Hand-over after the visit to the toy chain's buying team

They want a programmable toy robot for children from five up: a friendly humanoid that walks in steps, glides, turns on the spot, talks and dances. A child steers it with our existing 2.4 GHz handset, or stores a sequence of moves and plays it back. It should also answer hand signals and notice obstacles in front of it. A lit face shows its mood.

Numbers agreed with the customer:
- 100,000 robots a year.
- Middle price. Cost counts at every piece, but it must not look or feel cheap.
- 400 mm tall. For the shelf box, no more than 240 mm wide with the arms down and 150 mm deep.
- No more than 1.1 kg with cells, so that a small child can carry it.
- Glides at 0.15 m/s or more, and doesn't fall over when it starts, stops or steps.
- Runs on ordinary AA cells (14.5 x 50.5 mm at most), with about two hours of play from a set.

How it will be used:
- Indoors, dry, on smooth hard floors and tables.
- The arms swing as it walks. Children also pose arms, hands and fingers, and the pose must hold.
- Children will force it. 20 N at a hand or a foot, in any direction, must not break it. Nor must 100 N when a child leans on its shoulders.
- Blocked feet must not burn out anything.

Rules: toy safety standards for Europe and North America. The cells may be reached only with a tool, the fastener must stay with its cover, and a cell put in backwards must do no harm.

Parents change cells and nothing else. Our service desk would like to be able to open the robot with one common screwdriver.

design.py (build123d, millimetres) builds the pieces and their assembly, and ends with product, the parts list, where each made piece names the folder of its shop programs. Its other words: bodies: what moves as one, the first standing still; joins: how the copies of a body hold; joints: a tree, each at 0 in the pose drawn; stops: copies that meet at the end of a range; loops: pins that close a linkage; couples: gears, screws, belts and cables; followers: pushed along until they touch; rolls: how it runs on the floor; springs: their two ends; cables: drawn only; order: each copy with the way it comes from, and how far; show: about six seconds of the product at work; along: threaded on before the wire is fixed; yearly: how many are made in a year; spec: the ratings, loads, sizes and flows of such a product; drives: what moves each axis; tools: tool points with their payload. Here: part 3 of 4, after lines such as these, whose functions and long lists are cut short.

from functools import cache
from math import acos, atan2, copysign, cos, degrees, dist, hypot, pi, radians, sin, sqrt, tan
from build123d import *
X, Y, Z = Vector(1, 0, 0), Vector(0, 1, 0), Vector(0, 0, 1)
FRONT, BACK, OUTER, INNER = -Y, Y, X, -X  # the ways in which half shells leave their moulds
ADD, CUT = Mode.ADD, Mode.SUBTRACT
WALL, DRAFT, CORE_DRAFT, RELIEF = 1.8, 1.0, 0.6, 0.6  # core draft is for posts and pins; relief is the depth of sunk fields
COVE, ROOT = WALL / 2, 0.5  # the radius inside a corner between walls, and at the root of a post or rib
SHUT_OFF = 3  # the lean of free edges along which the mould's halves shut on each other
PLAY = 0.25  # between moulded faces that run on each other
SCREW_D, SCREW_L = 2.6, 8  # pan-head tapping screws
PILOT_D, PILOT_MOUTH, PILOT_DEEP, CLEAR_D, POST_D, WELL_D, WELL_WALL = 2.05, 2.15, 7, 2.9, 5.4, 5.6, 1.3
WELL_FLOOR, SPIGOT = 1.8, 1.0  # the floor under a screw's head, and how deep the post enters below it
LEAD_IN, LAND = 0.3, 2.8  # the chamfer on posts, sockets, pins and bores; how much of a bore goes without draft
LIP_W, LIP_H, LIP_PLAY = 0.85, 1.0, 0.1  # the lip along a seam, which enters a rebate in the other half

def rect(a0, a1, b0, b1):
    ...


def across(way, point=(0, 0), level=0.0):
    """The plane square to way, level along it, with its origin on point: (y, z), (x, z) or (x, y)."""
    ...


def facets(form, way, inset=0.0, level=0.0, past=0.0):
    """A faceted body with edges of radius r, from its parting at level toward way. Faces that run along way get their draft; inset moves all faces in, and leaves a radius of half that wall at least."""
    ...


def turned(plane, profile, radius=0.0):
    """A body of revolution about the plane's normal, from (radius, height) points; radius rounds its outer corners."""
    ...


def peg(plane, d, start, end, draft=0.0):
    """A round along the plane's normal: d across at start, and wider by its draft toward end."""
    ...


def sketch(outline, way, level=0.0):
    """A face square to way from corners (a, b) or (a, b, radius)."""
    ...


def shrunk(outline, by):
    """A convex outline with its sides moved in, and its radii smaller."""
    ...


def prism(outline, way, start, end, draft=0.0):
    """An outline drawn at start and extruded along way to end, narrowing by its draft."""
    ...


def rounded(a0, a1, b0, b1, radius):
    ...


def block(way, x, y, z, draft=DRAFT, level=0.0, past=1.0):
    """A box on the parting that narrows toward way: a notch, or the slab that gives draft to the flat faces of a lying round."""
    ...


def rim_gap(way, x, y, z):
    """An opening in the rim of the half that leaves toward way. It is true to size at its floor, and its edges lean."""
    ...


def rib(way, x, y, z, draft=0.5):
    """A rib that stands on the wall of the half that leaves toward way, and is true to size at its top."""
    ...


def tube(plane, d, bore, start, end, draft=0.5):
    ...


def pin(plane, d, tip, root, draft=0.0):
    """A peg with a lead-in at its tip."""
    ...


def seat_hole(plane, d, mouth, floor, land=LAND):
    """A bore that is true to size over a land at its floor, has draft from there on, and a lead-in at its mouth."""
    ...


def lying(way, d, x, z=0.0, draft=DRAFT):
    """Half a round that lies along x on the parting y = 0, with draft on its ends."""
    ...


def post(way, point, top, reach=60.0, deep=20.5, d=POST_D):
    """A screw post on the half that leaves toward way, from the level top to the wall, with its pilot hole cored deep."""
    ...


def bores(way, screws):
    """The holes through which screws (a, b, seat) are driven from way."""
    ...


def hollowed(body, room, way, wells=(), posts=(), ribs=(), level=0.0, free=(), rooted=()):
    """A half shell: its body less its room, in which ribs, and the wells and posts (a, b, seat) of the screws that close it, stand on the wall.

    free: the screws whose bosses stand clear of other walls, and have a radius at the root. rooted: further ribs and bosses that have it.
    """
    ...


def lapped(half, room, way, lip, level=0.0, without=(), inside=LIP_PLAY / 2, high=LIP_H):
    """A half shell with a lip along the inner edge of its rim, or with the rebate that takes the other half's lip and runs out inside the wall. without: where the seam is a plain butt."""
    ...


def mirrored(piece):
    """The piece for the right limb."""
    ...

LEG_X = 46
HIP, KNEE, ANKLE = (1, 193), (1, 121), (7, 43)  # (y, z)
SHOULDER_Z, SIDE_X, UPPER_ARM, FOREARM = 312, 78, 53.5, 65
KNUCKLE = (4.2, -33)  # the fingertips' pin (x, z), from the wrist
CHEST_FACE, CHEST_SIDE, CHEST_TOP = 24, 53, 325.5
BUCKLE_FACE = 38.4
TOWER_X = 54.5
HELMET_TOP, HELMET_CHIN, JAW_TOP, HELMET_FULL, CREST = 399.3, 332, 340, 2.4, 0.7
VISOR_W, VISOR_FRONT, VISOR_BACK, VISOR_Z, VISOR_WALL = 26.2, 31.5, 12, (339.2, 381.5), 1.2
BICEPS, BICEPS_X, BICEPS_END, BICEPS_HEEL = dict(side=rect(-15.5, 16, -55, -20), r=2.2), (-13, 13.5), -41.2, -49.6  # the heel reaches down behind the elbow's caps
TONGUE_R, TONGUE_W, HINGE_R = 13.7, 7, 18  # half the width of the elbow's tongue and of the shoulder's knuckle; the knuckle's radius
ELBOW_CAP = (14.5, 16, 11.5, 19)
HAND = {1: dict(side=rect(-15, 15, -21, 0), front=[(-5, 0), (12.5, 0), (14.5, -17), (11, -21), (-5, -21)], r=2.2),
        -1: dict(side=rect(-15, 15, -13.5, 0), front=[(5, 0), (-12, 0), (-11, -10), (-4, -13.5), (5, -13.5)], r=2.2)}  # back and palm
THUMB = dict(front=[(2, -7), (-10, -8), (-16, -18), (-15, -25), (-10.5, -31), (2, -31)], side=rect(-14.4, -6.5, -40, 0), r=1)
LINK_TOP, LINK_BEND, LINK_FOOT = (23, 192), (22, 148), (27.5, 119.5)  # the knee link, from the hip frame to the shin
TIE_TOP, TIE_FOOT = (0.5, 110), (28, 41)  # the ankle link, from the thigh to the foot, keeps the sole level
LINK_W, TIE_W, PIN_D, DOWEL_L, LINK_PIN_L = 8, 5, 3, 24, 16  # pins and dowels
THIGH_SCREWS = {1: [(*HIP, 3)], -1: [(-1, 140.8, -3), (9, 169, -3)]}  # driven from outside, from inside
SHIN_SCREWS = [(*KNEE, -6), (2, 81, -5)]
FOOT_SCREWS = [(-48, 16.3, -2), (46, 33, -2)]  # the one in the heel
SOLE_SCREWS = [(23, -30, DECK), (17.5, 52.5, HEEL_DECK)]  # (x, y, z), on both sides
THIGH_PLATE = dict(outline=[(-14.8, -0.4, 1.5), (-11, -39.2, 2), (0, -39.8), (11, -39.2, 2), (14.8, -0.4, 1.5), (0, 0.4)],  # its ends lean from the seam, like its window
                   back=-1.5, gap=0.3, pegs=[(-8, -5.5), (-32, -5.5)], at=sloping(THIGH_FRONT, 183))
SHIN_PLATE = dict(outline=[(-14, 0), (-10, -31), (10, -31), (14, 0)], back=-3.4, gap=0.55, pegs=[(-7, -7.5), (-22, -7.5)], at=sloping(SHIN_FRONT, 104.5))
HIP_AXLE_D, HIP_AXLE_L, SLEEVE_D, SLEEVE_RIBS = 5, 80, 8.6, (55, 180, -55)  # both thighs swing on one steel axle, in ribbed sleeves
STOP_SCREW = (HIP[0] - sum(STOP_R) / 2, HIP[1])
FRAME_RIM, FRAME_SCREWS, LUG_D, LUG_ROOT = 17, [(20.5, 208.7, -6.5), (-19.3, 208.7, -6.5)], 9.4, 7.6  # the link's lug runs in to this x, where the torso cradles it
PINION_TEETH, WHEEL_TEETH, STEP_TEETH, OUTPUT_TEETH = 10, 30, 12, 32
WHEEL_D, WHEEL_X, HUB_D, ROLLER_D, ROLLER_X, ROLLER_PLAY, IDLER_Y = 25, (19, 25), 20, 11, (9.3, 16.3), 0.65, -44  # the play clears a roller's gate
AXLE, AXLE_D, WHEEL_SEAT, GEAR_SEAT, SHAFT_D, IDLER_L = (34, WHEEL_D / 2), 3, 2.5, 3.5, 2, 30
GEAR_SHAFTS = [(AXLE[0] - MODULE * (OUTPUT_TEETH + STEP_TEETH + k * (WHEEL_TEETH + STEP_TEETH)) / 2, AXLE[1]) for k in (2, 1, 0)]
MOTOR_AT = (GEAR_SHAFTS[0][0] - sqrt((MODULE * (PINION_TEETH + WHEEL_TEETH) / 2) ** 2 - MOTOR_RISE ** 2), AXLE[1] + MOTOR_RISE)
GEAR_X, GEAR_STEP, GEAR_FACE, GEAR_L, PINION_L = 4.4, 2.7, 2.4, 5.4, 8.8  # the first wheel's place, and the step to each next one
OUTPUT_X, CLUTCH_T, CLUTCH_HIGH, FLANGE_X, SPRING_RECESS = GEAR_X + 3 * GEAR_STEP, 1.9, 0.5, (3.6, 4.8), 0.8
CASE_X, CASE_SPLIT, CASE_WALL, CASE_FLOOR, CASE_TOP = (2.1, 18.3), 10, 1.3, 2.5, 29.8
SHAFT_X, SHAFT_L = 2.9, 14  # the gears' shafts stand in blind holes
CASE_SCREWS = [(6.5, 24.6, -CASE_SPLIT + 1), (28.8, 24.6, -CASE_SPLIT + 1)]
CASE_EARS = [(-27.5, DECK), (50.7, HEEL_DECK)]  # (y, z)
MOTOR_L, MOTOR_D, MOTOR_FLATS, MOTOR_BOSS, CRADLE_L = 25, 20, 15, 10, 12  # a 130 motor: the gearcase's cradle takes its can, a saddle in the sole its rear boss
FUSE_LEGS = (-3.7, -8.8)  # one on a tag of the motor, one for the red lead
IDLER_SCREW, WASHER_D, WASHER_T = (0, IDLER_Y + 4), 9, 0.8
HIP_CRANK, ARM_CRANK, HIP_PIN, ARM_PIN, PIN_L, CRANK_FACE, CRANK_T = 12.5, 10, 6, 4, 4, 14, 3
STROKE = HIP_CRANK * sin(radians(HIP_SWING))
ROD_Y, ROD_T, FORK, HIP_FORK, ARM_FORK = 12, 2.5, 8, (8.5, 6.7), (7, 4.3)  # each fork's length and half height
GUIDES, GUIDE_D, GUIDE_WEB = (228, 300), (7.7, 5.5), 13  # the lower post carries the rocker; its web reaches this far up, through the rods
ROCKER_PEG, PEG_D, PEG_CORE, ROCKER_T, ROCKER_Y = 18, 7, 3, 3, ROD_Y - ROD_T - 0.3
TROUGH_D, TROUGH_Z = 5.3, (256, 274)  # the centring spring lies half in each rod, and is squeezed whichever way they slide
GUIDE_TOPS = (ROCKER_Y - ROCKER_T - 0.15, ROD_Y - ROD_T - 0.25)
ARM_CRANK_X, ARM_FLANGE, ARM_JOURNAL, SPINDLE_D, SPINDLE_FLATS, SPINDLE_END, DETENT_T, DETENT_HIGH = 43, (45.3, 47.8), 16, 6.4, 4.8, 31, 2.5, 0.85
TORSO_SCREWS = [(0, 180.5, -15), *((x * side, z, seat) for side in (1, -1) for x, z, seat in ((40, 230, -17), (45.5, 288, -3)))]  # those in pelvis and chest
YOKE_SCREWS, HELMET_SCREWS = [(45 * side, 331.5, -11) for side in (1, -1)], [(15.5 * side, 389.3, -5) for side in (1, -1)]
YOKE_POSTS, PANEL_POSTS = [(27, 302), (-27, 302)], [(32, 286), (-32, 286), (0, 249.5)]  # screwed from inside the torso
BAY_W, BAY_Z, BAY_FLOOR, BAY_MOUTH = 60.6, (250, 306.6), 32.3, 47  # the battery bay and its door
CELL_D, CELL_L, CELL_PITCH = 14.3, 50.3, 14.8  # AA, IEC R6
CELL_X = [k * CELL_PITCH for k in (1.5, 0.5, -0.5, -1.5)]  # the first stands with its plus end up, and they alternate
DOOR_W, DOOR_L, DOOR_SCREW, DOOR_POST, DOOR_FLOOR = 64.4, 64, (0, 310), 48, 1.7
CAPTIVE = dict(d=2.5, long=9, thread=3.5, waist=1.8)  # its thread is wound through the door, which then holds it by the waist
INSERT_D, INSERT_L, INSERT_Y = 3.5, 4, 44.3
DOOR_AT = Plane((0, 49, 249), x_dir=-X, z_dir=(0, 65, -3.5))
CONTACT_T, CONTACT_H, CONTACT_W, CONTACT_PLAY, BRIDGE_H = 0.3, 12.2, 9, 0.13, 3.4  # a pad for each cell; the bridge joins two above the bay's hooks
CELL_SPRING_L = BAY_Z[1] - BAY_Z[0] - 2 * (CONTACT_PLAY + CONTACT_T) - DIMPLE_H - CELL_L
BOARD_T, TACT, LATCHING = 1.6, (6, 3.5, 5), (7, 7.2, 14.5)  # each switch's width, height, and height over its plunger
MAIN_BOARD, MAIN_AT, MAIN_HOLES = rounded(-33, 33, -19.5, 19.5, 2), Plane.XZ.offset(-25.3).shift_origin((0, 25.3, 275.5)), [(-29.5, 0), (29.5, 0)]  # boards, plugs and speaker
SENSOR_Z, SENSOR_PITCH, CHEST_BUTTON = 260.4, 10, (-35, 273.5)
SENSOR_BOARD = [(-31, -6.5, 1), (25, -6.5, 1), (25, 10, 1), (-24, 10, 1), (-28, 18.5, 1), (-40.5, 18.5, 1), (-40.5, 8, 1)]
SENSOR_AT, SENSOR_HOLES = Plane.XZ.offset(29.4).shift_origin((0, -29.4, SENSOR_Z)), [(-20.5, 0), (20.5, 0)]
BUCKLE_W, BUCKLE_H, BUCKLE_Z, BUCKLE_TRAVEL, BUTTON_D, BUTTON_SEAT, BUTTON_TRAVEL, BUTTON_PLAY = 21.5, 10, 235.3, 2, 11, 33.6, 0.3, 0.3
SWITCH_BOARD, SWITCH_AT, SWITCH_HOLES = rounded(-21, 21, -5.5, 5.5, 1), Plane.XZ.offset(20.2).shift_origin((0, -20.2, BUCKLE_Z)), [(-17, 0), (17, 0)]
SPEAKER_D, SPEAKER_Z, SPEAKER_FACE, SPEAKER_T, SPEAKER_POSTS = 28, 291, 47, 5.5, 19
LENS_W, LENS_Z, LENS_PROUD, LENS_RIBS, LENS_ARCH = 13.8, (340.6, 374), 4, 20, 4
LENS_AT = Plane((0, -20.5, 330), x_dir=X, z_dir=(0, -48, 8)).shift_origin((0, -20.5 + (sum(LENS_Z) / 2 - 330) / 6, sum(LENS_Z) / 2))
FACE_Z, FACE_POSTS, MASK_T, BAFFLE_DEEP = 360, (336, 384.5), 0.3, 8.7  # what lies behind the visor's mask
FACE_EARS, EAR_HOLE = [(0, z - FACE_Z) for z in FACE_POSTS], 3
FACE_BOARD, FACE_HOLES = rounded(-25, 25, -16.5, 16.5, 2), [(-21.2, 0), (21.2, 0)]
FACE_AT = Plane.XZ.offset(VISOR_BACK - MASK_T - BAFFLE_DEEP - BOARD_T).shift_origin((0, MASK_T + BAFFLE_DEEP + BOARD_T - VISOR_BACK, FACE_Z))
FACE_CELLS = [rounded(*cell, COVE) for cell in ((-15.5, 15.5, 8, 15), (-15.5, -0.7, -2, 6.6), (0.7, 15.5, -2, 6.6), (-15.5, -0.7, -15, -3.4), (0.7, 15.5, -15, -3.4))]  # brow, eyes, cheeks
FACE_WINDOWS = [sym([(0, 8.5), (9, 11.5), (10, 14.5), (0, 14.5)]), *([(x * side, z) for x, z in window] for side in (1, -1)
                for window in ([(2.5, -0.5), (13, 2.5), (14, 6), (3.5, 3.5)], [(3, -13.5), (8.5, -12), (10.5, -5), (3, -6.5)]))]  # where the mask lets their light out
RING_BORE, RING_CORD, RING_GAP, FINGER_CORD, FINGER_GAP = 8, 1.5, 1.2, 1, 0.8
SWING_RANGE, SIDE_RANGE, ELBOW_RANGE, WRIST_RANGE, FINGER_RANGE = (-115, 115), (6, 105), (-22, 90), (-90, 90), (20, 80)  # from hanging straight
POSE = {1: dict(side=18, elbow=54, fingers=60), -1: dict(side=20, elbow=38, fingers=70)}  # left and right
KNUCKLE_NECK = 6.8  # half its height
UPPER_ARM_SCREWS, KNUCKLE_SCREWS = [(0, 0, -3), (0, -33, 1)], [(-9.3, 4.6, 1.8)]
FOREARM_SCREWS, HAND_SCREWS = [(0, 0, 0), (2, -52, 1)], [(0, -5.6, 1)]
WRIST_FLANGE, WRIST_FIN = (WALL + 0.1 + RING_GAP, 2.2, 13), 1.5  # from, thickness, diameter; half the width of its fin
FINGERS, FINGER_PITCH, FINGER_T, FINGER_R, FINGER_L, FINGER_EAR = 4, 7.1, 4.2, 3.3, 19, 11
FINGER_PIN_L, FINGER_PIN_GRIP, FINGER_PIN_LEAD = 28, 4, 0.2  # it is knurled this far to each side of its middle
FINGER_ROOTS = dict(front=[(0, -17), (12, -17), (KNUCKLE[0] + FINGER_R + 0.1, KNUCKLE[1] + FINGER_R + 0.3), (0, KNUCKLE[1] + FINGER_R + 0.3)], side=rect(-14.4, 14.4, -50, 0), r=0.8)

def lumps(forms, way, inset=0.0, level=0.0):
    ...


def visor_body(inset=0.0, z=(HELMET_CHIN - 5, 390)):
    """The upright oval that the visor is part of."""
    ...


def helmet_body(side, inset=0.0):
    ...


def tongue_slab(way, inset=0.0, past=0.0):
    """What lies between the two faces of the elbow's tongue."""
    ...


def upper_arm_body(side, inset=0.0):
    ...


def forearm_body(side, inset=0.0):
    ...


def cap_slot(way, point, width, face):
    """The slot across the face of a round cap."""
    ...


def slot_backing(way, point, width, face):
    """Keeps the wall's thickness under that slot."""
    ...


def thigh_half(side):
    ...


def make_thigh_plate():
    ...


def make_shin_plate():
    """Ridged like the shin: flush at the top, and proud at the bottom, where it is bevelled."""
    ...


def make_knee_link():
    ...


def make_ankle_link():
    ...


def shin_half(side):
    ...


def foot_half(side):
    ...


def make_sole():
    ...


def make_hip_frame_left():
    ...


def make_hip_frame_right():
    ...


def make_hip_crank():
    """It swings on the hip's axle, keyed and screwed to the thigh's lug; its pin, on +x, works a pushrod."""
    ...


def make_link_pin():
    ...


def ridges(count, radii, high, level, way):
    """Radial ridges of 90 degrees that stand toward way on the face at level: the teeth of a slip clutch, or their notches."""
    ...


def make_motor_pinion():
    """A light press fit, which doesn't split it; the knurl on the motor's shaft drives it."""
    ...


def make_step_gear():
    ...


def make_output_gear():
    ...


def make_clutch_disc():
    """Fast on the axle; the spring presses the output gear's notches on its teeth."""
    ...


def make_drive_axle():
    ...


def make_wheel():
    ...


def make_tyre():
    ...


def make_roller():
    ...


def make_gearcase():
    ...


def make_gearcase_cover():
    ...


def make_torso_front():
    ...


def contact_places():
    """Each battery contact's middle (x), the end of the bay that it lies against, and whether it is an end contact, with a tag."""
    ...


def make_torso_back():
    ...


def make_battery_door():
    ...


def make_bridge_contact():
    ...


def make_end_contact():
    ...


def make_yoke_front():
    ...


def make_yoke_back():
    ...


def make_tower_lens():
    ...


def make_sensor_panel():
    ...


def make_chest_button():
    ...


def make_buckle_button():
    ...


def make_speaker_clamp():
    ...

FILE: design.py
def trough(d, spare, past):
    """A round along the centring spring, on the face of a pushrod that runs on the other."""
    low, high = TROUGH_Z[0] - spare, TROUGH_Z[1] + spare
    return peg(Plane.XY, d, low - 1, high + 1) & block(BACK, (-9, 9), (-9, 9), (low, high), 2, 0.1, past)


@cache
def make_pushrod():
    """A slotted plate from one hip's crank to the other shoulder's. The two lie back to back on the same posts."""
    hip, low, high, edge, reach = HIP[1], GUIDES[0], GUIDES[1], CRANK_FACE - 0.3, ARM_CRANK_X - 0.3
    heel, eye = edge - HIP_FORK[0], PEG_D / 2 + 3.3
    outline = [(heel, hip - HIP_FORK[1]), (edge, hip - HIP_FORK[1]), (edge, low - 10, 3), (ROCKER_PEG + eye + 1, low - eye + 1, 3), (ROCKER_PEG + eye + 1, low + eye, 3), (5.5, low + 20, 5), (5.5, high - 14, 5), (7, high - 8, 5),
               (7, high + 10, 4), (8 - reach, SHOULDER_Z + ARM_FORK[1]), (-reach, SHOULDER_Z + ARM_FORK[1]), (-reach, SHOULDER_Z - ARM_FORK[1]), (8 - reach, SHOULDER_Z - ARM_FORK[1]),
               (-5.5, high - 2, 3), (-5.5, low + 20, 5), (-7.5, low + 10, 5), (-7.5, low - 8, 5), (heel, hip + 14, 4)]
    with BuildPart() as rod:
        add([prism(outline, BACK, 0.1, 0.1 + ROD_T), trough(TROUGH_D + 2.6, 1.9, past=0)])
        add(prism(rect(edge - 2.2, edge, hip, low - 2), FRONT, -0.1, ROD_T + 0.1))  # a rib from the hip's fork to the eye
        add(prism(rounded(ROCKER_PEG - eye + 0.4, ROCKER_PEG + eye - 0.4, low - eye + 1.2, low + eye - 1.2, 5), FRONT, -0.1, ROD_T + 0.1))
        for x, z, way, d, (long, half) in ((edge, hip, 1, HIP_PIN, HIP_FORK), (-reach, SHOULDER_Z, -1, ARM_PIN, ARM_FORK)):
            fork, gap = rect(*sorted((x, x - way * long)), z - half, z + half), d / 2 + 0.08
            add([prism(fork, BACK, 0.1, FORK / 2, DRAFT), prism(fork, FRONT, -0.1, FORK / 2, DRAFT)])
            jaw = [(0.1, gap), (FORK / 2 - 0.6, gap + 0.03), (FORK / 2 + 0.1, gap + 0.5)]  # with a lead-in at each end
            top = [*((-y, h) for y, h in reversed(jaw[1:])), *jaw]
            add(prism([*((y, z + h) for y, h in top), *((y, z - h) for y, h in reversed(top))], X, x + way, x - way * (PIN_L + 0.2)), mode=CUT)
        with BuildSketch(Plane.XZ):
            for z, d in zip(GUIDES, GUIDE_D):
                with Locations((0, z)):
                    SlotOverall(d + 2 * STROKE + 1, d + PLAY, rotation=90)
            with Locations((0, low + (GUIDE_WEB + STROKE + 1) / 2)):
                SlotOverall(GUIDE_WEB + STROKE + 1, WALL + 0.6, rotation=90)
            with Locations((ROCKER_PEG, low)):
                SlotOverall(PEG_D + 1.2, PEG_D + 0.16)
        extrude(amount=5, both=True, mode=CUT)
        add(trough(TROUGH_D, 0.09, past=1), mode=CUT)
    return rod.part


def make_rocker():
    """Its pegs run in both pushrods, so that one rises as the other falls."""
    with BuildPart() as rocker:
        with BuildSketch():
            Circle(10)
            with Locations((ROCKER_PEG, 0), (-ROCKER_PEG, 0)):
                Circle(PEG_D / 2 + 2.5)
            make_hull()
        extrude(amount=ROCKER_T)
        for spot in (across(Z, (side * ROCKER_PEG, 0)) for side in (1, -1)):
            add(pin(spot, PEG_D - 0.08, -2 * ROD_T - 0.4, 0.5, 0.5))
            add(peg(spot, PEG_CORE, -3.5, ROCKER_T + 1), mode=CUT)
        add(seat_hole(Plane.XY, GUIDE_D[0] + 0.15, 0, ROCKER_T), mode=CUT)
    return rocker.part


# ---------------------------------------------------------------- head
def make_helmet_front():
    with BuildPart() as helmet:
        add(hollowed(helmet_body(-1), helmet_body(-1, WALL), FRONT, posts=HELMET_SCREWS, ribs=[post(FRONT, (0, z), VISOR_BACK) for z in FACE_POSTS]))
    return lapped(helmet.part, helmet_body(-1, WALL), FRONT, lip=True, without=block(FRONT, (-40, 40), (-5, 5), (300, JAW_TOP + LIP_PLAY)))


def make_helmet_back():
    with BuildPart() as helmet:
        add(hollowed(helmet_body(1), helmet_body(1, WALL), BACK, wells=HELMET_SCREWS))
    return lapped(helmet.part, helmet_body(1, WALL), BACK, lip=False, without=block(BACK, (-40, 40), (-5, 5), (300, JAW_TOP - LIP_PLAY)))


def visor_skin():
    return visor_body(0.03) & block(FRONT, (-40, 40), (-40, 40), VISOR_Z, level=VISOR_BACK, past=0)


def make_visor():
    with BuildPart() as visor:
        add(visor_skin())
        add(visor_body(VISOR_WALL), mode=CUT)
    return visor.part


def face_corners():
    """The outline that mask and baffle share, with an ear on each of the helmet's posts."""
    (_, low), (_, high) = FACE_EARS
    right = [(4.5, low - 4.7, 2), (5.5, low + 3.5, 1.5), (VISOR_W - 0.2, low + 3.5, 2), (VISOR_W - 0.2, high - 4.5, 2), (5.5, high - 4.5, 1.5), (4.5, high + 4.7, 2)]
    return [*right, *((-x, z, r) for x, z, r in reversed(right))]


def face_outline():
    with BuildSketch() as outline:
        add(sketch(face_corners(), Z))
        with Locations(FACE_EARS):
            Circle(EAR_HOLE / 2, mode=CUT)
    return outline.sketch


def make_face_mask():
    with BuildPart() as mask:
        extrude(face_outline(), -MASK_T)
        add([prism(window, Z, -1, 1) for window in FACE_WINDOWS], mode=CUT)
    return mask.part


def make_face_baffle():
    """One cell for each lamp of the face; z = 0 lies on the mask."""
    with BuildPart() as baffle:
        extrude(face_outline(), -1.5)
        add(prism(rounded(-17, 17, -16.5, 16.5, 2.4), -Z, 1, BAFFLE_DEEP, DRAFT))
        fillet(baffle.edges(Select.NEW), 0.75)
        add([prism(cell, -Z, -0.5, BAFFLE_DEEP + 1, DRAFT) for cell in FACE_CELLS], mode=CUT)
        add([post(Z, spot, -BAFFLE_DEEP, reach=-0.5, deep=BAFFLE_DEEP - 1.2) for spot in FACE_HOLES])
        fillet([edge for edge in baffle.edges(Select.NEW) if edge.length > pi * POST_D], ROOT)
    return baffle.part


def board(outline, holes):
    with BuildPart() as laminate:
        with BuildSketch():
            add(sketch(outline, Z))
            with Locations(holes):
                Circle(1.35, mode=CUT)
        extrude(amount=BOARD_T)
    return laminate.part


def make_main_board():
    return board(MAIN_BOARD, MAIN_HOLES)


def make_sensor_board():
    return board(SENSOR_BOARD, SENSOR_HOLES)


def make_switch_board():
    return board(SWITCH_BOARD, SWITCH_HOLES)


def make_face_board():
    return board(FACE_BOARD, FACE_HOLES)


# ---------------------------------------------------------------- arms
def polar(radius, angle):
    return radius * cos(radians(angle)), radius * sin(radians(angle))


def slot_floor(angle, along):
    """A point (x, z) on the floor of the upper arm's slot, which stops on the knuckle's neck, and turned by angle on its ridge."""
    (across_x, across_z), (x, z) = polar(KNUCKLE_NECK + 0.05, angle - 90), polar(along, angle)
    return across_x + x, across_z + z


@cache
def knuckle_body(side, inset=0.0):
    """From the side hinge: a flat disc, and the journal that the torso holds."""
    way, past = Y * side, 2 if inset else 0
    flange, wall = [x - SIDE_X for x in ARM_FLANGE], CHEST_SIDE - SIDE_X
    with BuildPart() as body:
        add(peg(across(way), 2 * (HINGE_R - inset), TONGUE_W - inset, -past, DRAFT))
        if inset:
            fillet(body.faces().sort_by(Axis((0, 0, 0), way))[-1].edges(), COVE)
        foot, top = (slot_floor(SIDE_RANGE[1] - SIDE_RANGE[0], along) for along in (8, 19.4))
        add(prism(shrunk([(-15, foot[1], 1), (*foot, 1), (*top, 0.8), (-10, top[1], 6)], inset), way, -past, TONGUE_W - inset, DRAFT))  # the ridge that shows on top
        if inset:
            add(peg(across(X), 2 * (TONGUE_W - inset - 0.3), flange[1] + 2, -12))
        else:
            add([block(way, (wall + 1, -12), *[(-KNUCKLE_NECK, KNUCKLE_NECK)] * 2, past=0), lying(way, ARM_JOURNAL, (flange[0] + 1, wall + 1)), lying(way, ARM_JOURNAL + 4, flange), lying(way, ARM_JOURNAL + 5, (wall + PLAY, wall + 4.4))])
            add([prism(rect(wall + 1.5, wall + 3.2, *z), way, KNUCKLE_NECK + 0.3, 12, -DRAFT) for z in ((0.6, 6), (-6, -0.6))], mode=CUT)  # pockets in the flange that shows
    return body.solid()


def shank_hole():
    head = ARM_FLANGE[1] - SIDE_X
    return peg(across(X), SPINDLE_D + 0.2, head - 4, head + 1)


@cache
def knuckle_half(side):
    way, head = Y * side, ARM_FLANGE[1] - SIDE_X
    with BuildPart() as knuckle:
        add(hollowed(knuckle_body(side), knuckle_body(side, WALL), way, **{"wells" if side > 0 else "posts": KNUCKLE_SCREWS}))
        add([block(way, (head, head + 2.75), (-4.6, 4.6), (-4.6, 4.6), 0.5), shank_hole()], mode=CUT)  # the spindle's head and shank
        add(peg(across(way), 8.45 if side > 0 else 5.9, 3, 8), mode=CUT)  # the side hinge's bearing
    return knuckle.part


@cache
def make_shoulder_spindle():
    """Its square head lies in the knuckle; z = 0 is under the head."""
    long = ARM_FLANGE[1] - SPINDLE_END
    with BuildPart() as spindle:
        add([prism(rounded(-4.5, 4.5, -4.5, 4.5, 0.8), -Z, -2.5, 0, CORE_DRAFT), peg(Plane.XY, SPINDLE_D - 0.35, -long, 0, CORE_DRAFT)])
        for side in (1, -1):  # flats that turn the detent disc
            add(prism(rect(-5, 5, *sorted((side * (SPINDLE_FLATS / 2 - 0.1), side * 5))), Z, -long - 0.01, ARM_CRANK_X - ARM_FLANGE[1], CORE_DRAFT), mode=CUT)
        add(peg(Plane.XY, PILOT_MOUTH, -long - 0.01, 4, -CORE_DRAFT), mode=CUT)
    return spindle.part


@cache
def make_shoulder_crank():
    """Turns freely on the spindle; its pin, on +x, runs in a pushrod's fork, and its notches drive the detent disc."""
    thick = ARM_FLANGE[0] - ARM_CRANK_X
    with BuildPart() as crank:
        with BuildSketch():
            Circle(8.5)
            with Locations((ARM_CRANK, 0)):
                Circle(3.4)
            make_hull()
        extrude(amount=thick)
        add(pin(across(Z, (ARM_CRANK, 0)), ARM_PIN, -PIN_L, 1))
        add([peg(Plane.XY, SPINDLE_D + 0.15, -1, 4), peg(across(Z, (ARM_CRANK, 0)), 1.6, -2.5, 4), *ridges(12, (4.4, 7.4), DETENT_HIGH + 0.05, 0, 1)], mode=CUT)
    return crank.part


@cache
def make_detent_disc():
    with BuildPart() as disc:
        add([peg(Plane.XY, 15, -DETENT_T, 0), *ridges(4, (4.6, 7.1), DETENT_HIGH, 0, 1)])
        with BuildSketch(Plane.XY.offset(1)):
            Circle(SPINDLE_D / 2)
            Rectangle(10, SPINDLE_FLATS + 0.15, mode=Mode.INTERSECT)
        extrude(amount=-5, mode=CUT)
    return disc.part


def ring_shoulder(way):
    """The step on a screw's well against which a hinge's O-ring is squeezed."""
    return peg(across(way), RING_BORE + 2 * RING_CORD, TONGUE_W + RING_GAP, 30, 0.5)


def thrust_ribs(way):
    """A cross of ribs on a hinge's post, which takes the O-ring's thrust."""
    return [prism(outline, way, TONGUE_W + 0.03, 30, -0.5) for a, b in ((2, 6), (-6, -2)) for outline in (rect(a, b, -0.55, 0.55), rect(-0.55, 0.55, a, b))]


def upper_arm_openings(side):
    """The slot through which the knuckle shows, the room for the elbow's caps, and the elbow's two bearings."""
    way, elbow, gap = Y * side, across(X, (0, -UPPER_ARM)), TONGUE_W + PLAY
    form = dict(front=[slot_floor(-SIDE_RANGE[0], 30), (30, 30), (-30, 30), slot_floor(-SIDE_RANGE[0], -30)], side=rect(-gap, gap, -40, 40), draft=SHUT_OFF)
    slot = facets(form, way, level=gap * (1 - DRAFT / SHUT_OFF), past=gap) - peg(across(way), 30, -9, 9)  # the ends of its floor meet the knuckle's drafted neck
    return [slot, peg(elbow, 2 * ELBOW_CAP[0] + 0.8, -20, 20) - tongue_slab(way, past=20), peg(elbow, 5.9, 0, 8), peg(elbow, 8.45, 0, -8)]


@cache
def upper_arm_half(side):
    way = Y * side
    ribs = [ring_shoulder(way)] if side > 0 else thrust_ribs(way)
    with BuildPart() as shell:
        add(hollowed(upper_arm_body(side), upper_arm_body(side, WALL), way, ribs=ribs, free=UPPER_ARM_SCREWS, **{"wells" if side > 0 else "posts": UPPER_ARM_SCREWS}))
        add(upper_arm_openings(side), mode=CUT)
    return lapped(shell.part, upper_arm_body(side, WALL), way, lip=side < 0, without=block(way, (-20, 20), (-5, 5), (-80, BICEPS_END)), high=0.7)


def forearm_recesses(side):
    return [cap_slot(X * side, (0, 0), 3.8, ELBOW_CAP[3]), *bores(INNER, FOREARM_SCREWS if side < 0 else [])]


def forearm_openings(side):
    """The room for the upper arm's tongue, and the wrist's bearing."""
    way, gap, wrist = X * side, TONGUE_W + PLAY, -FOREARM + 0.1
    return [rim_gap(way, (-gap, gap), (-20, ELBOW_CAP[0] + 0.2), (-TONGUE_R - 0.5, 20)) - peg(across(way), 16, -3, 9), peg(Plane.XY, RING_BORE + 0.3, wrist - 1, wrist + 2.6)]


@cache
def forearm_half(side):
    way, wrist = X * side, -FOREARM + 0.1
    if side > 0:
        ribs = thrust_ribs(way)
    else:  # two ribs stop the wrist's fin
        low = wrist + WRIST_FLANGE[0]
        ribs = [ring_shoulder(way), *(rib(way, (-30, -WRIST_FIN), sorted((y, y * 1.17)), (wrist, low + WRIST_FLANGE[1])) for y in (7.2, -7.2))]
    with BuildPart() as forearm:
        add(hollowed(forearm_body(side), forearm_body(side, WALL), way, ribs=[*ribs, slot_backing(way, (0, 0), 3.8, ELBOW_CAP[3])], **{"wells" if side < 0 else "posts": FOREARM_SCREWS}))
        add([forearm_recesses(side)[0], *forearm_openings(side)], mode=CUT)
    return lapped(forearm.part, forearm_body(side, WALL), way, lip=side > 0)


def finger_grooves(low, high, face):
    """The grooves between the four fingers, in the face toward +x."""
    return [prism(rect(y - 0.55, y + 0.55, low, high), OUTER, face - 0.9, face + 6, -8) for y in (FINGER_PITCH * (k - (FINGERS - 2) / 2) for k in range(FINGERS - 1))]


def finger_stop(angle, along):
    """A point on the face that stops the fingertips at this angle, outward from the foot of the pin's perpendicular."""
    (across_x, across_z), (x, z) = polar(FINGER_R + 0.17, 270 - angle), polar(along, -angle)
    return KNUCKLE[0] + across_x + x, KNUCKLE[1] + across_z + z


@cache
def hand_body(side):
    way, (start, thick, d) = X * side, WRIST_FLANGE
    with BuildPart() as body:
        add(lumps([HAND[side]], way))
        add(peg(Plane.XY, RING_BORE, -1, start + 1).split(across(way), Keep.TOP))
        add(peg(Plane.XY, d, start - 1, start + thick + 1) & block(way, (-20, 20), (-20, 20), (start, start + thick), past=0))
        if side > 0:
            (x, z), heel = KNUCKLE, finger_stop(FINGER_RANGE[0], 2.2)
            add(block(way, (-8.3, 8.3), (-WRIST_FIN, WRIST_FIN), (start, start + thick), past=0))  # the fin that limits the wrist
            add(facets(FINGER_ROOTS, way))
            add(prism([(-1, z + 5), (x + FINGER_R - 0.1, z + 5), (x + FINGER_R - 0.1, z - 2.2, 2), heel, (-1, heel[1] - 0.5)], Y, -20, 20) & block(way, (-20, 20), (-FINGER_EAR, FINGER_EAR), (-50, 0), past=0))
        else:
            add(lumps([THUMB], way))
    return body.solid()


def palm_room():
    return facets(HAND[-1], INNER, WALL, past=2)


def finger_pin_hole(way):
    """Half the hole into which the fingers' pin is pressed, with the seat of an O-ring at its mouth."""
    floor, seat = FINGER_EAR + 0.15 - FINGER_GAP, SHAFT_D / 2 + FINGER_CORD + 0.15
    return turned(across(way, KNUCKLE), [(0, 0), (SHAFT_D / 2 - 0.015, 0), (SHAFT_D / 2 - 0.015, FINGER_PIN_GRIP), (SHAFT_D / 2 + 0.12, FINGER_PIN_GRIP + 0.2), (SHAFT_D / 2 + 0.2, floor), (seat, floor), (seat, 40), (0, 40)])


def finger_eye(way):
    return peg(across(way), SHAFT_D + 0.1, FINGER_EAR - 1, 40)


def hand_grooves():
    x, z = KNUCKLE
    floor = prism([(0, -17), (10.9, -17), (x + 2.4, z + FINGER_R), (x + 2.4, z - 6), (0, z - 6)], Y, -20, 20)
    return [groove - floor for groove in finger_grooves(z - 5, -21.4, x + 3)]


def finger_hollow():
    """The inside of the bent fingers, and the faces that stop their tips."""
    x, z = KNUCKLE
    (opened, closed), corner = FINGER_RANGE, -(FINGER_R + 0.17) * tan(radians(FINGER_RANGE[1] - FINGER_RANGE[0]) / 2)
    claw = [(-2, -13.5), (3.5, -14.5), (3.5, -21.3), (6.8, -21.5), (x - 0.3, z + 4), finger_stop(closed, -2), (*finger_stop(opened, corner), 4.5), finger_stop(opened, 4), (x, z - 8), (-2, z - 8)]
    return prism(claw, Y, -20, 20)


@cache
def make_hand_back():
    """The back of the hand with the four fingers to their first joint."""
    with BuildPart() as hand:
        add(hollowed(hand_body(1), facets(HAND[1], OUTER, WALL, past=2), OUTER, posts=HAND_SCREWS))
        add(finger_hollow(), mode=CUT)
        add([*hand_grooves(), finger_pin_hole(FRONT), finger_pin_hole(BACK)], mode=CUT)
    return lapped(hand.part, palm_room(), OUTER, lip=False)


def thumb_pockets():
    """The round hole and the two pockets in the thumb's front, which a slide forms."""
    outlines = [[(-10.2, -12.6), (-12.6, -16), (-8.8, -15.6)], [(-13.3, -24), (-10.6, -27.8), (-10.2, -24)]]
    return [peg(across(FRONT, (-11.6, -19.8)), 4.2, 8.2, 40, DRAFT), *(prism(outline, FRONT, 9.5, 40, -DRAFT) for outline in outlines)]


def thumb_hollow():
    return prism([(3, -13.5), (-4.5, -13.9), (-7.8, -19), (-7.8, -24), (-8.8, -33), (3, -33)], Y, -20, 0)


@cache
def palm():
    """The palm with the thumb."""
    with BuildPart() as hand:
        add(hollowed(hand_body(-1), palm_room(), INNER, wells=HAND_SCREWS))
        add(thumb_hollow(), mode=CUT)
        add(thumb_pockets(), mode=CUT)
    return lapped(hand.part, palm_room(), INNER, lip=True)


def make_finger_pin():
    with BuildPart() as pin:
        Cylinder(SHAFT_D / 2, FINGER_PIN_L)
        chamfer(pin.edges().filter_by(GeomType.CIRCLE), FINGER_PIN_LEAD)
    return pin.part


@cache
def make_fingertips():
    """The ends of the four fingers, drawn straight; they swing on a pin through their two ears."""
    half = FINGERS * FINGER_PITCH / 2
    tips = dict(front=[(-FINGER_T / 2, -FINGER_R - 0.2), (FINGER_T / 2, -FINGER_R - 0.2), (FINGER_T / 2, -12), (0.8, -FINGER_L), (-1.6, -FINGER_L), (-FINGER_T / 2, -12)], side=rect(-half, half, -30, 0), r=0.7)
    ear = [(FINGER_R - 0.1, FINGER_R - 0.1, FINGER_R - 0.2), (0.1 - FINGER_R, FINGER_R - 0.1, FINGER_R - 0.2), (0.1 - FINGER_R, -1), (-1.4, -5.5), (1.4, -5.5), (FINGER_R - 0.1, -1)]
    with BuildPart() as fingers:
        for way in (OUTER, INNER):
            add(facets(tips, way))
            for side in (1, -1):
                add(prism(ear, Y, -20, 20) & block(way, (-9, 9), sorted((side * (FINGER_EAR + 0.15), side * (half + 0.1))), (-9, 9), past=0))
        add([*finger_grooves(-FINGER_L - 1, -3, FINGER_T / 2), prism(rect(-20, 20, -11.6, -10.5), OUTER, FINGER_T / 2 - 0.5, 6, -8), finger_eye(FRONT), finger_eye(BACK)], mode=CUT)
    return fingers.part


# ---------------------------------------------------------------- the halves of the limbs, left and right
def make_thigh_outer_left():
    return thigh_half(1)


def make_thigh_outer_right():
    return mirrored(thigh_half(1))


def make_thigh_inner_left():
    return thigh_half(-1)


def make_thigh_inner_right():
    return mirrored(thigh_half(-1))


def make_shin_outer_left():
    return shin_half(1)


def make_shin_outer_right():
    return mirrored(shin_half(1))


def make_shin_inner_left():
    return shin_half(-1)


def make_shin_inner_right():
    return mirrored(shin_half(-1))


def make_foot_outer_left():
    return foot_half(1)


def make_foot_outer_right():
    return mirrored(foot_half(1))


def make_foot_inner_left():
    return foot_half(-1)


def make_foot_inner_right():
    return mirrored(foot_half(-1))


def make_knuckle_front_left():
    return knuckle_half(-1)


def make_knuckle_front_right():
    return mirrored(knuckle_half(-1))


def make_knuckle_back_left():
    return knuckle_half(1)


def make_knuckle_back_right():
    return mirrored(knuckle_half(1))


def make_upper_arm_front_left():
    return upper_arm_half(-1)


def make_upper_arm_front_right():
    return mirrored(upper_arm_half(-1))


def make_upper_arm_back_left():
    return upper_arm_half(1)


def make_upper_arm_back_right():
    return mirrored(upper_arm_half(1))


def make_forearm_outer_left():
    return forearm_half(1)


def make_forearm_outer_right():
    return mirrored(forearm_half(1))


def make_forearm_inner_left():
    return forearm_half(-1)


def make_forearm_inner_right():
    return mirrored(forearm_half(-1))


def make_palm_left():
    return palm()


def make_palm_right():
    return mirrored(palm())

# ---------------------------------------------------------------- springs and bought parts
SPRINGS = {"clutch": dict(wire=0.5, outer=5.2, active_coils=4, free_length=12.9, fitted_length=OUTPUT_X + SPRING_RECESS - FLANGE_X[1], ends="closed"),  # slips at 0.05 N m, half the stall torque
           "detent": dict(wire=0.9, outer=8.8, active_coils=3, free_length=12.6, fitted_length=ARM_CRANK_X - DETENT_T - SPINDLE_END, ends="closed"),
           "centring": dict(wire=0.5, outer=5, active_coils=12, free_length=22, fitted_length=TROUGH_Z[1] - TROUGH_Z[0], ends="closed"),
           "cell": dict(wire=0.5, outer=4.9, active_coils=4, free_length=7.6, fitted_length=CELL_SPRING_L, ends="closed")}


def spring(wire, outer, fitted_length, **_):
    with BuildPart() as coil:
        add(tube(Plane.XY, outer, outer - 2 * wire, 0, fitted_length, 0))
    return coil.part


def make_clutch_spring():
    return spring(**SPRINGS["clutch"])


def make_detent_spring():
    return spring(**SPRINGS["detent"])


def make_centring_spring():
    return spring(**SPRINGS["centring"])


def make_cell_spring():
    return spring(**SPRINGS["cell"])


def make_screw():
    with BuildPart() as screw:
        add(turned(Plane.XY, [(0, -SCREW_L), (0.25, -SCREW_L), (SCREW_D / 2, 2.08 - SCREW_L), (SCREW_D / 2, 0), (2.45, 0), (2.45, 1.25), (1.65, 2.16), (0, 2.16)]))
        with BuildSketch(Plane.XY.offset(2.16)):
            Rectangle(2.8, 0.6)
            Rectangle(0.6, 2.8)
        extrude(amount=-1.1, mode=CUT)
    return screw.part


def make_door_screw():
    d, long, thread, waist = CAPTIVE.values()
    with BuildPart() as screw:
        add(turned(Plane.XY, [(0, -long), (d / 2 - LEAD_IN, -long), (d / 2, LEAD_IN - long), (d / 2, thread - long), (waist / 2, thread - long), (waist / 2, 0), (d, 0), (d, 1.2), (1.65, 2.1), (0, 2.1)]))
        with BuildSketch(Plane.XY.offset(2.1)):
            Rectangle(2.8, 0.6)
            Rectangle(0.6, 2.8)
        extrude(amount=-1.1, mode=CUT)
    return screw.part


def make_insert():
    with BuildPart() as insert:
        add(tube(Plane.XY, INSERT_D, CAPTIVE["d"], -INSERT_L, 0, 0))
    return insert.part


def make_washer():
    with BuildPart() as washer:
        add(tube(Plane.XY, WASHER_D, 3.2, 0, WASHER_T, 0))
    return washer.part


def make_dowel(d, length):
    with BuildPart() as dowel:
        add(peg(Plane.XY, d, 0, length))
        chamfer(dowel.edges().filter_by(GeomType.CIRCLE), d / 10)
    return dowel.part


def make_o_ring(bore, cord):
    with BuildPart() as ring:
        Torus((bore + cord) / 2, cord / 2)
    return ring.part


def make_motor():
    """The can of a 130 motor, with its magnets, end cap and two tags; its flats face x."""
    with BuildPart() as motor:
        with BuildSketch():
            Circle(MOTOR_D / 2)
            Rectangle(MOTOR_FLATS, MOTOR_D, mode=Mode.INTERSECT)
        extrude(amount=-MOTOR_L)
        fillet(motor.edges().group_by(Axis.Z)[-1], 0.8)  # the can is deep-drawn
        add([peg(Plane.XY, 6, -1, 1.6), peg(Plane.XY, MOTOR_BOSS, -MOTOR_L - 2, -1)])
        add([prism(rect(x - 1, x + 1, 8, 11.5), Z, -23, -22.6) for x in (-3, 3)])
        add([peg(Plane.XY, 13.6, -20, -3), peg(Plane.XY, SHAFT_D + 0.06, -MOTOR_L - 1, 2)], mode=CUT)
    return motor.part


def make_motor_rotor():
    with BuildPart() as rotor:
        add([peg(Plane.XY, SHAFT_D, -MOTOR_L - 0.9, 9.5), peg(Plane.XY, 13, -14, -3.1), peg(Plane.XY, 4.5, -19.9, -13)])
    return rotor.part


def make_capacitor():
    """A disc capacitor that lies over the can, with its legs on the motor's tags."""
    with BuildPart() as disc:
        add(peg(across(Y, (0, -16)), 5, 10.1, 12.1))
        for side in (1, -1):
            add(prism([(side * 1, -17), (side * 1.5, -17), (side * 3.25, -22.6), (side * 2.75, -22.6)], Y, 10.6, 11.1))
    return disc.part


def make_motor_fuse():
    """A resettable disc fuse that lies beside the capacitor."""
    with BuildPart() as disc:
        add(peg(across(Y, (sum(FUSE_LEGS) / 2 - 0.2, -16.2)), 7.4, 9.7, 12.5))
        add([prism(rect(x - 0.25, x + 0.25, -22.6, -17), Y, 10.8, 11.3) for x in FUSE_LEGS])
    return disc.part


def make_cell():
    with BuildPart() as cell:
        add(turned(Plane.XY, [(0, 0), (6.75, 0), (CELL_D / 2, 0.5), (CELL_D / 2, 48.6), (6.75, 49.1), (2.55, 49.1), (2.55, CELL_L), (0, CELL_L)]))
    return cell.part


def make_lamp():
    with BuildPart() as lamp:
        add(peg(Plane.XY, 5, 0.5, 8.6))
        fillet(lamp.edges().sort_by(Axis.Z)[-1], 2.4)
        add([peg(Plane.XY, 5.8, 0, 1), *(prism(rect(x - 0.25, x + 0.25, -0.25, 0.25), Z, -4, 0) for x in (-1.25, 1.25))])
    return lamp.part


def make_speaker():
    with BuildPart() as speaker:
        add(turned(Plane.XY, [(0, -1.2), (4, -1.5), (SPEAKER_D / 2 - 1.5, -0.4), (SPEAKER_D / 2 - 1.5, 0), (SPEAKER_D / 2, 0), (SPEAKER_D / 2, -2.3), (7.5, -3), (7.5, -SPEAKER_T), (0, -SPEAKER_T)]))
    return speaker.part


def make_switch(size, high, travel):
    with BuildPart() as switch:
        add(prism(rect(-size / 2, size / 2, -size / 2, size / 2), Z, 0, high))
        add([peg(Plane.XY, 3.56, 1, high + 1), peg(Plane.XY, 4.6, 1, 2 + travel)], mode=CUT)
    return switch.part


def make_plunger(high, travel, tip=0):
    with BuildPart() as plunger:
        add([peg(Plane.XY, 3.5, 1 + travel, high - tip), peg(Plane.XY, 2.5, 1 + travel, high), peg(Plane.XY, 4.5, 1 + travel, 2 + travel)])
    return plunger.part


# ---------------------------------------------------------------- places; hand is 1 on the left and -1 on the right
HANDS = (1, -1)


def at(way, point=(0, 0), level=0.0, hand=1, spin=0.0):
    """The place of a piece whose z points toward way, given for the left side."""
    plane = across(way * hand, point, level) if way.X else across(way, (point[0] * hand, point[1]), level)
    return plane.location * Rot(0, 0, spin)


def sunk(way, screws, hand=1):
    """The places of screws in their wells."""
    return [at(way, (a, b), seat + WELL_FLOOR, hand) for a, b, seat in screws]


def meshing(driver, count, spin, follower, mate):
    """How far a gear of mate teeth is turned to mesh with its driver."""
    line = degrees(atan2(follower[1] - driver[1], follower[0] - driver[0]))
    return line + 180 + 180 / mate + (line - spin) * count / mate


GEAR_SPINS = [meshing(MOTOR_AT, PINION_TEETH, 0, GEAR_SHAFTS[0], WHEEL_TEETH)]
for driver, follower, mate in zip(GEAR_SHAFTS, [*GEAR_SHAFTS[1:], AXLE], (WHEEL_TEETH, WHEEL_TEETH, OUTPUT_TEETH)):
    GEAR_SPINS.append(meshing(driver, STEP_TEETH, GEAR_SPINS[-1], follower, mate))

LEG = {h: Pos(h * LEG_X, 0, 0) for h in HANDS}
KNUCKLE_AT = {h: Pos(h * SIDE_X, 0, SHOULDER_Z) for h in HANDS}
UPPER_ARM_AT = {h: KNUCKLE_AT[h] * Rot(0, -h * POSE[h]["side"], 0) for h in HANDS}
FOREARM_AT = {h: UPPER_ARM_AT[h] * Pos(0, 0, -UPPER_ARM) * Rot(-POSE[h]["elbow"], 0, 0) for h in HANDS}
PALM_AT = {h: FOREARM_AT[h] * Pos(0, 0, -FOREARM) for h in HANDS}
HAND_AT = {h: PALM_AT[h] * Rot(0, 0, 90 - 90 * h) for h in HANDS}
FINGERS_AT = {h: HAND_AT[h] * Pos(KNUCKLE[0], 0, KNUCKLE[1]) * Rot(0, POSE[h]["fingers"], 0) for h in HANDS}
IDLER, LAMP_Z, MOTOR_BACK = (IDLER_Y, ROLLER_D / 2), sum(LENS_Z) / 2, MOTOR_L - CASE_X[0]
CONTACTS = [Plane((x, BAY_FLOOR, BAY_Z[end] + (1 - 2 * end) * CONTACT_PLAY), x_dir=X * (1 - 2 * end), z_dir=Z * (1 - 2 * end)).location for x, end, _ in contact_places()]
MINUS_ENDS = [Pos(x, BAY_FLOOR + CELL_D / 2, BAY_Z[n % 2]) * Rot(180 * (n % 2), 0, 0) * Pos(0, 0, CONTACT_PLAY + CONTACT_T) for n, x in enumerate(CELL_X)]
SENSOR_TOP, SWITCH_TOP = BOARD_T - SENSOR_AT.origin.Y, BOARD_T - SWITCH_AT.origin.Y

if __name__ == "__main__":
    screw, washer, o_ring = make_screw(), make_washer(), make_o_ring(RING_BORE, RING_CORD)
    assembly = Compound(children=[
        Pos() * make_torso_back(),  # Torso back-1
        Pos() * make_torso_front(),  # Torso front-1
        *[place * screw for place in sunk(BACK, TORSO_SCREWS)],  # Torso screw
        Pos() * make_yoke_front(),  # Yoke front-1
        Pos() * make_yoke_back(),  # Yoke back-1
        *[place * screw for place in sunk(BACK, YOKE_SCREWS)],  # Yoke screw
        *[at(BACK, spot, WALL - CHEST_FACE) * screw for spot in (*YOKE_POSTS, *PANEL_POSTS)],  # Chest screw
        *[Pos(h * TOWER_X, 0, 0) * LENS_AT.location * make_tower_lens() for h in HANDS],  # Tower lens
        *[at(FRONT, (TOWER_X, LAMP_Z), -1, h) * make_lamp() for h in HANDS],  # Tower lamp
        at(FRONT, (0, SPEAKER_Z), SPEAKER_FACE) * make_speaker(),  # Speaker-1
        at(FRONT, (0, SPEAKER_Z), SPEAKER_FACE - SPEAKER_T - WALL) * make_speaker_clamp(),  # Speaker clamp-1
        *[at(BACK, (SPEAKER_POSTS, SPEAKER_Z), WALL + SPEAKER_T - SPEAKER_FACE, h) * screw for h in HANDS],  # Speaker screw
        Pos() * make_sensor_panel(),  # Sensor panel-1
        at(FRONT, CHEST_BUTTON, BUTTON_SEAT) * make_chest_button(),  # Chest button-1
        SENSOR_AT.location * make_sensor_board(),  # Sensor board-1
        at(FRONT, CHEST_BUTTON, SENSOR_TOP) * make_switch(*TACT[:2], BUTTON_TRAVEL),  # Gesture switch-1
        at(FRONT, CHEST_BUTTON, SENSOR_TOP) * make_plunger(TACT[2], BUTTON_TRAVEL),  # Gesture switch plunger-1
        *[SENSOR_AT.location * at(-Z, spot) * screw for spot in SENSOR_HOLES],  # Sensor board screw
        at(FRONT, (0, BUCKLE_Z), BUCKLE_FACE - WALL) * make_buckle_button(),  # Buckle button-1
        SWITCH_AT.location * make_switch_board(),  # Switch board-1
        at(FRONT, (0, BUCKLE_Z), SWITCH_TOP) * make_switch(*LATCHING[:2], BUCKLE_TRAVEL),  # Power switch-1
        at(FRONT, (0, BUCKLE_Z), SWITCH_TOP) * make_plunger(LATCHING[2], BUCKLE_TRAVEL, 2.5),  # Power switch plunger-1
        *[SWITCH_AT.location * at(-Z, spot) * screw for spot in SWITCH_HOLES],  # Switch board screw
        MAIN_AT.location * make_main_board(),  # Main board-1
        *[MAIN_AT.location * at(Z, spot, BOARD_T) * screw for spot in MAIN_HOLES],  # Main board screw
        *[place * make_bridge_contact() for place in CONTACTS[:3]],  # Bridge contact
        *[place * make_end_contact() for place in CONTACTS[3:]],  # End contact
        *[place * make_cell_spring() for place in MINUS_ENDS],  # Cell spring
        *[place * Pos(0, 0, CELL_SPRING_L) * make_cell() for place in MINUS_ENDS],  # Cell
        DOOR_AT.location * make_battery_door(),  # Battery door-1
        at(BACK, DOOR_SCREW, DOOR_POST + DOOR_FLOOR) * make_door_screw(),  # Door screw-1
        at(BACK, DOOR_SCREW, INSERT_Y) * make_insert(),  # Door insert-1

        Pos() * make_helmet_front(),  # Helmet front-1
        Pos() * make_helmet_back(),  # Helmet back-1
        *[place * screw for place in sunk(BACK, HELMET_SCREWS)],  # Helmet screw
        Pos() * make_visor(),  # Visor-1
        at(FRONT, (0, FACE_Z), VISOR_BACK) * make_face_mask(),  # Face mask-1
        at(FRONT, (0, FACE_Z), VISOR_BACK - MASK_T) * make_face_baffle(),  # Face baffle-1
        *[at(BACK, (0, z), MASK_T + 1.5 - VISOR_BACK) * screw for z in FACE_POSTS],  # Baffle screw
        FACE_AT.location * make_face_board(),  # Face board-1
        *[FACE_AT.location * at(-Z, spot) * screw for spot in FACE_HOLES],  # Face board screw

        *[Pos(0, ROD_Y, 0) * Rot(0, 0, 90 - 90 * h) * make_pushrod() for h in HANDS],  # Pushrod
        at(FRONT, (0, GUIDES[0]), -ROCKER_Y) * make_rocker(),  # Rocker-1
        *[at(FRONT, (0, z), -y) * washer for z, y in zip(GUIDES, GUIDE_TOPS)],  # Guide washer
        *[at(FRONT, (0, z), WASHER_T - y) * screw for z, y in zip(GUIDES, GUIDE_TOPS)],  # Guide screw
        Pos(0, ROD_Y, TROUGH_Z[0]) * make_centring_spring(),  # Centring spring-1

        Pos() * make_hip_frame_left(),  # Hip frame left-1
        Pos() * make_hip_frame_right(),  # Hip frame right-1
        *[place * screw for place in sunk(OUTER, FRAME_SCREWS)],  # Frame screw
        *[at(OUTER, HIP, CRANK_FACE, h) * make_hip_crank() for h in HANDS],  # Hip crank
        *[at(INNER, STOP_SCREW, -CRANK_FACE, h) * screw for h in HANDS],  # Crank screw
        at(X, HIP, -HIP_AXLE_L / 2) * make_dowel(HIP_AXLE_D, HIP_AXLE_L),  # Hip axle-1
        LEG[1] * make_thigh_outer_left(),  # Thigh outer left-1
        LEG[1] * make_thigh_inner_left(),  # Thigh inner left-1
        LEG[-1] * make_thigh_outer_right(),  # Thigh outer right-1
        LEG[-1] * make_thigh_inner_right(),  # Thigh inner right-1
        *[LEG[h] * THIGH_PLATE["at"].location * make_thigh_plate() for h in HANDS],  # Thigh plate
        *[LEG[h] * place * screw for h in HANDS for place in sunk(OUTER, THIGH_SCREWS[1], h)],  # Hip screw
        *[LEG[h] * place * screw for h in HANDS for place in sunk(INNER, THIGH_SCREWS[-1], h)],  # Thigh screw
        *[LEG[h] * make_knee_link() for h in HANDS],  # Knee link
        *[LEG[h] * at(OUTER, LINK_TOP, LINK_W / 2 + PLAY, h) * make_link_pin() for h in HANDS],  # Link pin
        *[LEG[h] * make_ankle_link() for h in HANDS],  # Ankle link
        *[LEG[h] * at(X, spot, -DOWEL_L / 2) * make_dowel(PIN_D, DOWEL_L) for h in HANDS for spot in (TIE_TOP, LINK_FOOT, TIE_FOOT)],  # Link dowel
        LEG[1] * make_shin_outer_left(),  # Shin outer left-1
        LEG[1] * make_shin_inner_left(),  # Shin inner left-1
        LEG[-1] * make_shin_outer_right(),  # Shin outer right-1
        LEG[-1] * make_shin_inner_right(),  # Shin inner right-1
        *[LEG[h] * SHIN_PLATE["at"].location * make_shin_plate() for h in HANDS],  # Shin plate
        *[LEG[h] * place * screw for h in HANDS for place in sunk(INNER, SHIN_SCREWS, h)],  # Shin screw
        LEG[1] * make_foot_outer_left(),  # Foot outer left-1
        LEG[1] * make_foot_inner_left(),  # Foot inner left-1
        LEG[-1] * make_foot_outer_right(),  # Foot outer right-1
        LEG[-1] * make_foot_inner_right(),  # Foot inner right-1
        *[LEG[h] * place * screw for h in HANDS for place in sunk(INNER, FOOT_SCREWS, h)],  # Foot screw
        *[LEG[h] * make_sole() for h in HANDS],  # Sole
        *[LEG[h] * at(-Z, (x, y), WALL - z, side) * screw for h in HANDS for x, y, z in SOLE_SCREWS for side in HANDS],  # Sole screw

        *[LEG[h] * make_gearcase() for h in HANDS],  # Gearcase
        *[LEG[h] * make_gearcase_cover() for h in HANDS],  # Gearcase cover
        *[LEG[h] * place * screw for h in HANDS for place in sunk(INNER, CASE_SCREWS)],  # Gearcase screw
        *[LEG[h] * at(Z, (CASE_SPLIT, y), z + WALL) * screw for h in HANDS for y, z in CASE_EARS],  # Drive screw
        *[LEG[h] * at(X, MOTOR_AT, CASE_X[0]) * make_motor() for h in HANDS],  # Motor
        *[LEG[h] * at(X, MOTOR_AT, CASE_X[0]) * make_motor_rotor() for h in HANDS],  # Motor rotor
        *[LEG[h] * at(X, MOTOR_AT, CASE_X[0]) * make_capacitor() for h in HANDS],  # Motor capacitor
        *[LEG[h] * at(X, MOTOR_AT, CASE_X[0]) * make_motor_fuse() for h in HANDS],  # Motor fuse
        *[LEG[h] * at(X, MOTOR_AT, GEAR_X - 0.3) * make_motor_pinion() for h in HANDS],  # Motor pinion
        *[LEG[h] * at(X, spot, SHAFT_X) * make_dowel(SHAFT_D, SHAFT_L) for h in HANDS for spot in GEAR_SHAFTS],  # Gear shaft
        *[LEG[h] * at(X, GEAR_SHAFTS[k], GEAR_X + k * GEAR_STEP, spin=GEAR_SPINS[k]) * make_step_gear() for h in HANDS for k in range(3)],  # Step gear
        *[LEG[h] * at(X, AXLE, OUTPUT_X, spin=GEAR_SPINS[3]) * make_output_gear() for h in HANDS],  # Output gear
        *[LEG[h] * at(X, AXLE, OUTPUT_X + GEAR_FACE, spin=GEAR_SPINS[3]) * make_clutch_disc() for h in HANDS],  # Clutch disc
        *[LEG[h] * at(X, AXLE, FLANGE_X[1]) * make_clutch_spring() for h in HANDS],  # Clutch spring
        *[LEG[h] * at(X, AXLE) * make_drive_axle() for h in HANDS],  # Drive axle
        *[LEG[h] * at(X, AXLE, WHEEL_X[0], side) * make_wheel() for h in HANDS for side in HANDS],  # Wheel
        *[LEG[h] * at(X, AXLE, WHEEL_X[0], side) * make_tyre() for h in HANDS for side in HANDS],  # Tyre
        *[LEG[h] * at(X, IDLER, -IDLER_L / 2) * make_dowel(SHAFT_D, IDLER_L) for h in HANDS],  # Idler axle
        *[LEG[h] * at(X, IDLER, ROLLER_X[0], side) * make_roller() for h in HANDS for side in HANDS],  # Roller
        *[LEG[h] * at(-Z, IDLER_SCREW, 0.1 + SHAFT_D / 2 - IDLER[1]) * washer for h in HANDS],  # Idler washer
        *[LEG[h] * at(-Z, IDLER_SCREW, 0.1 + SHAFT_D / 2 - IDLER[1] + WASHER_T) * screw for h in HANDS],  # Idler screw

        *[at(OUTER, (0, SHOULDER_Z), ARM_CRANK_X, h) * make_shoulder_crank() for h in HANDS],  # Shoulder crank
        *[at(OUTER, (0, SHOULDER_Z), ARM_FLANGE[1], h) * make_shoulder_spindle() for h in HANDS],  # Shoulder spindle
        *[at(OUTER, (0, SHOULDER_Z), ARM_CRANK_X, h) * make_detent_disc() for h in HANDS],  # Detent disc
        *[at(OUTER, (0, SHOULDER_Z), SPINDLE_END, h) * make_detent_spring() for h in HANDS],  # Detent spring
        *[at(INNER, (0, SHOULDER_Z), -SPINDLE_END, h) * washer for h in HANDS],  # Detent washer
        *[at(INNER, (0, SHOULDER_Z), WASHER_T - SPINDLE_END, h) * screw for h in HANDS],  # Detent screw
        KNUCKLE_AT[1] * make_knuckle_front_left(),  # Knuckle front left-1
        KNUCKLE_AT[1] * make_knuckle_back_left(),  # Knuckle back left-1
        KNUCKLE_AT[-1] * make_knuckle_front_right(),  # Knuckle front right-1
        KNUCKLE_AT[-1] * make_knuckle_back_right(),  # Knuckle back right-1
        *[KNUCKLE_AT[h] * place * screw for h in HANDS for place in sunk(BACK, KNUCKLE_SCREWS, h)],  # Knuckle screw
        *[UPPER_ARM_AT[h] * at(BACK, level=TONGUE_W + RING_GAP / 2) * o_ring for h in HANDS],  # Shoulder friction ring
        UPPER_ARM_AT[1] * make_upper_arm_front_left(),  # Upper arm front left-1
        UPPER_ARM_AT[1] * make_upper_arm_back_left(),  # Upper arm back left-1
        UPPER_ARM_AT[-1] * make_upper_arm_front_right(),  # Upper arm front right-1
        UPPER_ARM_AT[-1] * make_upper_arm_back_right(),  # Upper arm back right-1
        *[UPPER_ARM_AT[h] * place * screw for h in HANDS for place in sunk(BACK, UPPER_ARM_SCREWS, h)],  # Upper arm screw
        *[FOREARM_AT[h] * at(INNER, level=TONGUE_W + RING_GAP / 2, hand=h) * o_ring for h in HANDS],  # Elbow friction ring
        FOREARM_AT[1] * make_forearm_outer_left(),  # Forearm outer left-1
        FOREARM_AT[1] * make_forearm_inner_left(),  # Forearm inner left-1
        FOREARM_AT[-1] * make_forearm_outer_right(),  # Forearm outer right-1
        FOREARM_AT[-1] * make_forearm_inner_right(),  # Forearm inner right-1
        *[FOREARM_AT[h] * place * screw for h in HANDS for place in sunk(INNER, FOREARM_SCREWS, h)],  # Forearm screw
        *[HAND_AT[h] * Pos(0, 0, WRIST_FLANGE[0] - RING_GAP / 2) * o_ring for h in HANDS],  # Wrist friction ring
        *[HAND_AT[h] * make_hand_back() for h in HANDS],  # Hand back
        PALM_AT[1] * make_palm_left(),  # Palm left-1
        PALM_AT[-1] * make_palm_right(),  # Palm right-1
        *[PALM_AT[h] * place * screw for h in HANDS for place in sunk(INNER, HAND_SCREWS, h)],  # Hand screw
        *[HAND_AT[h] * at(way, KNUCKLE, FINGER_EAR + 0.15 - FINGER_GAP / 2) * make_o_ring(SHAFT_D, FINGER_CORD) for h in HANDS for way in (FRONT, BACK)],  # Finger friction ring
        *[FINGERS_AT[h] * make_fingertips() for h in HANDS],  # Fingertips
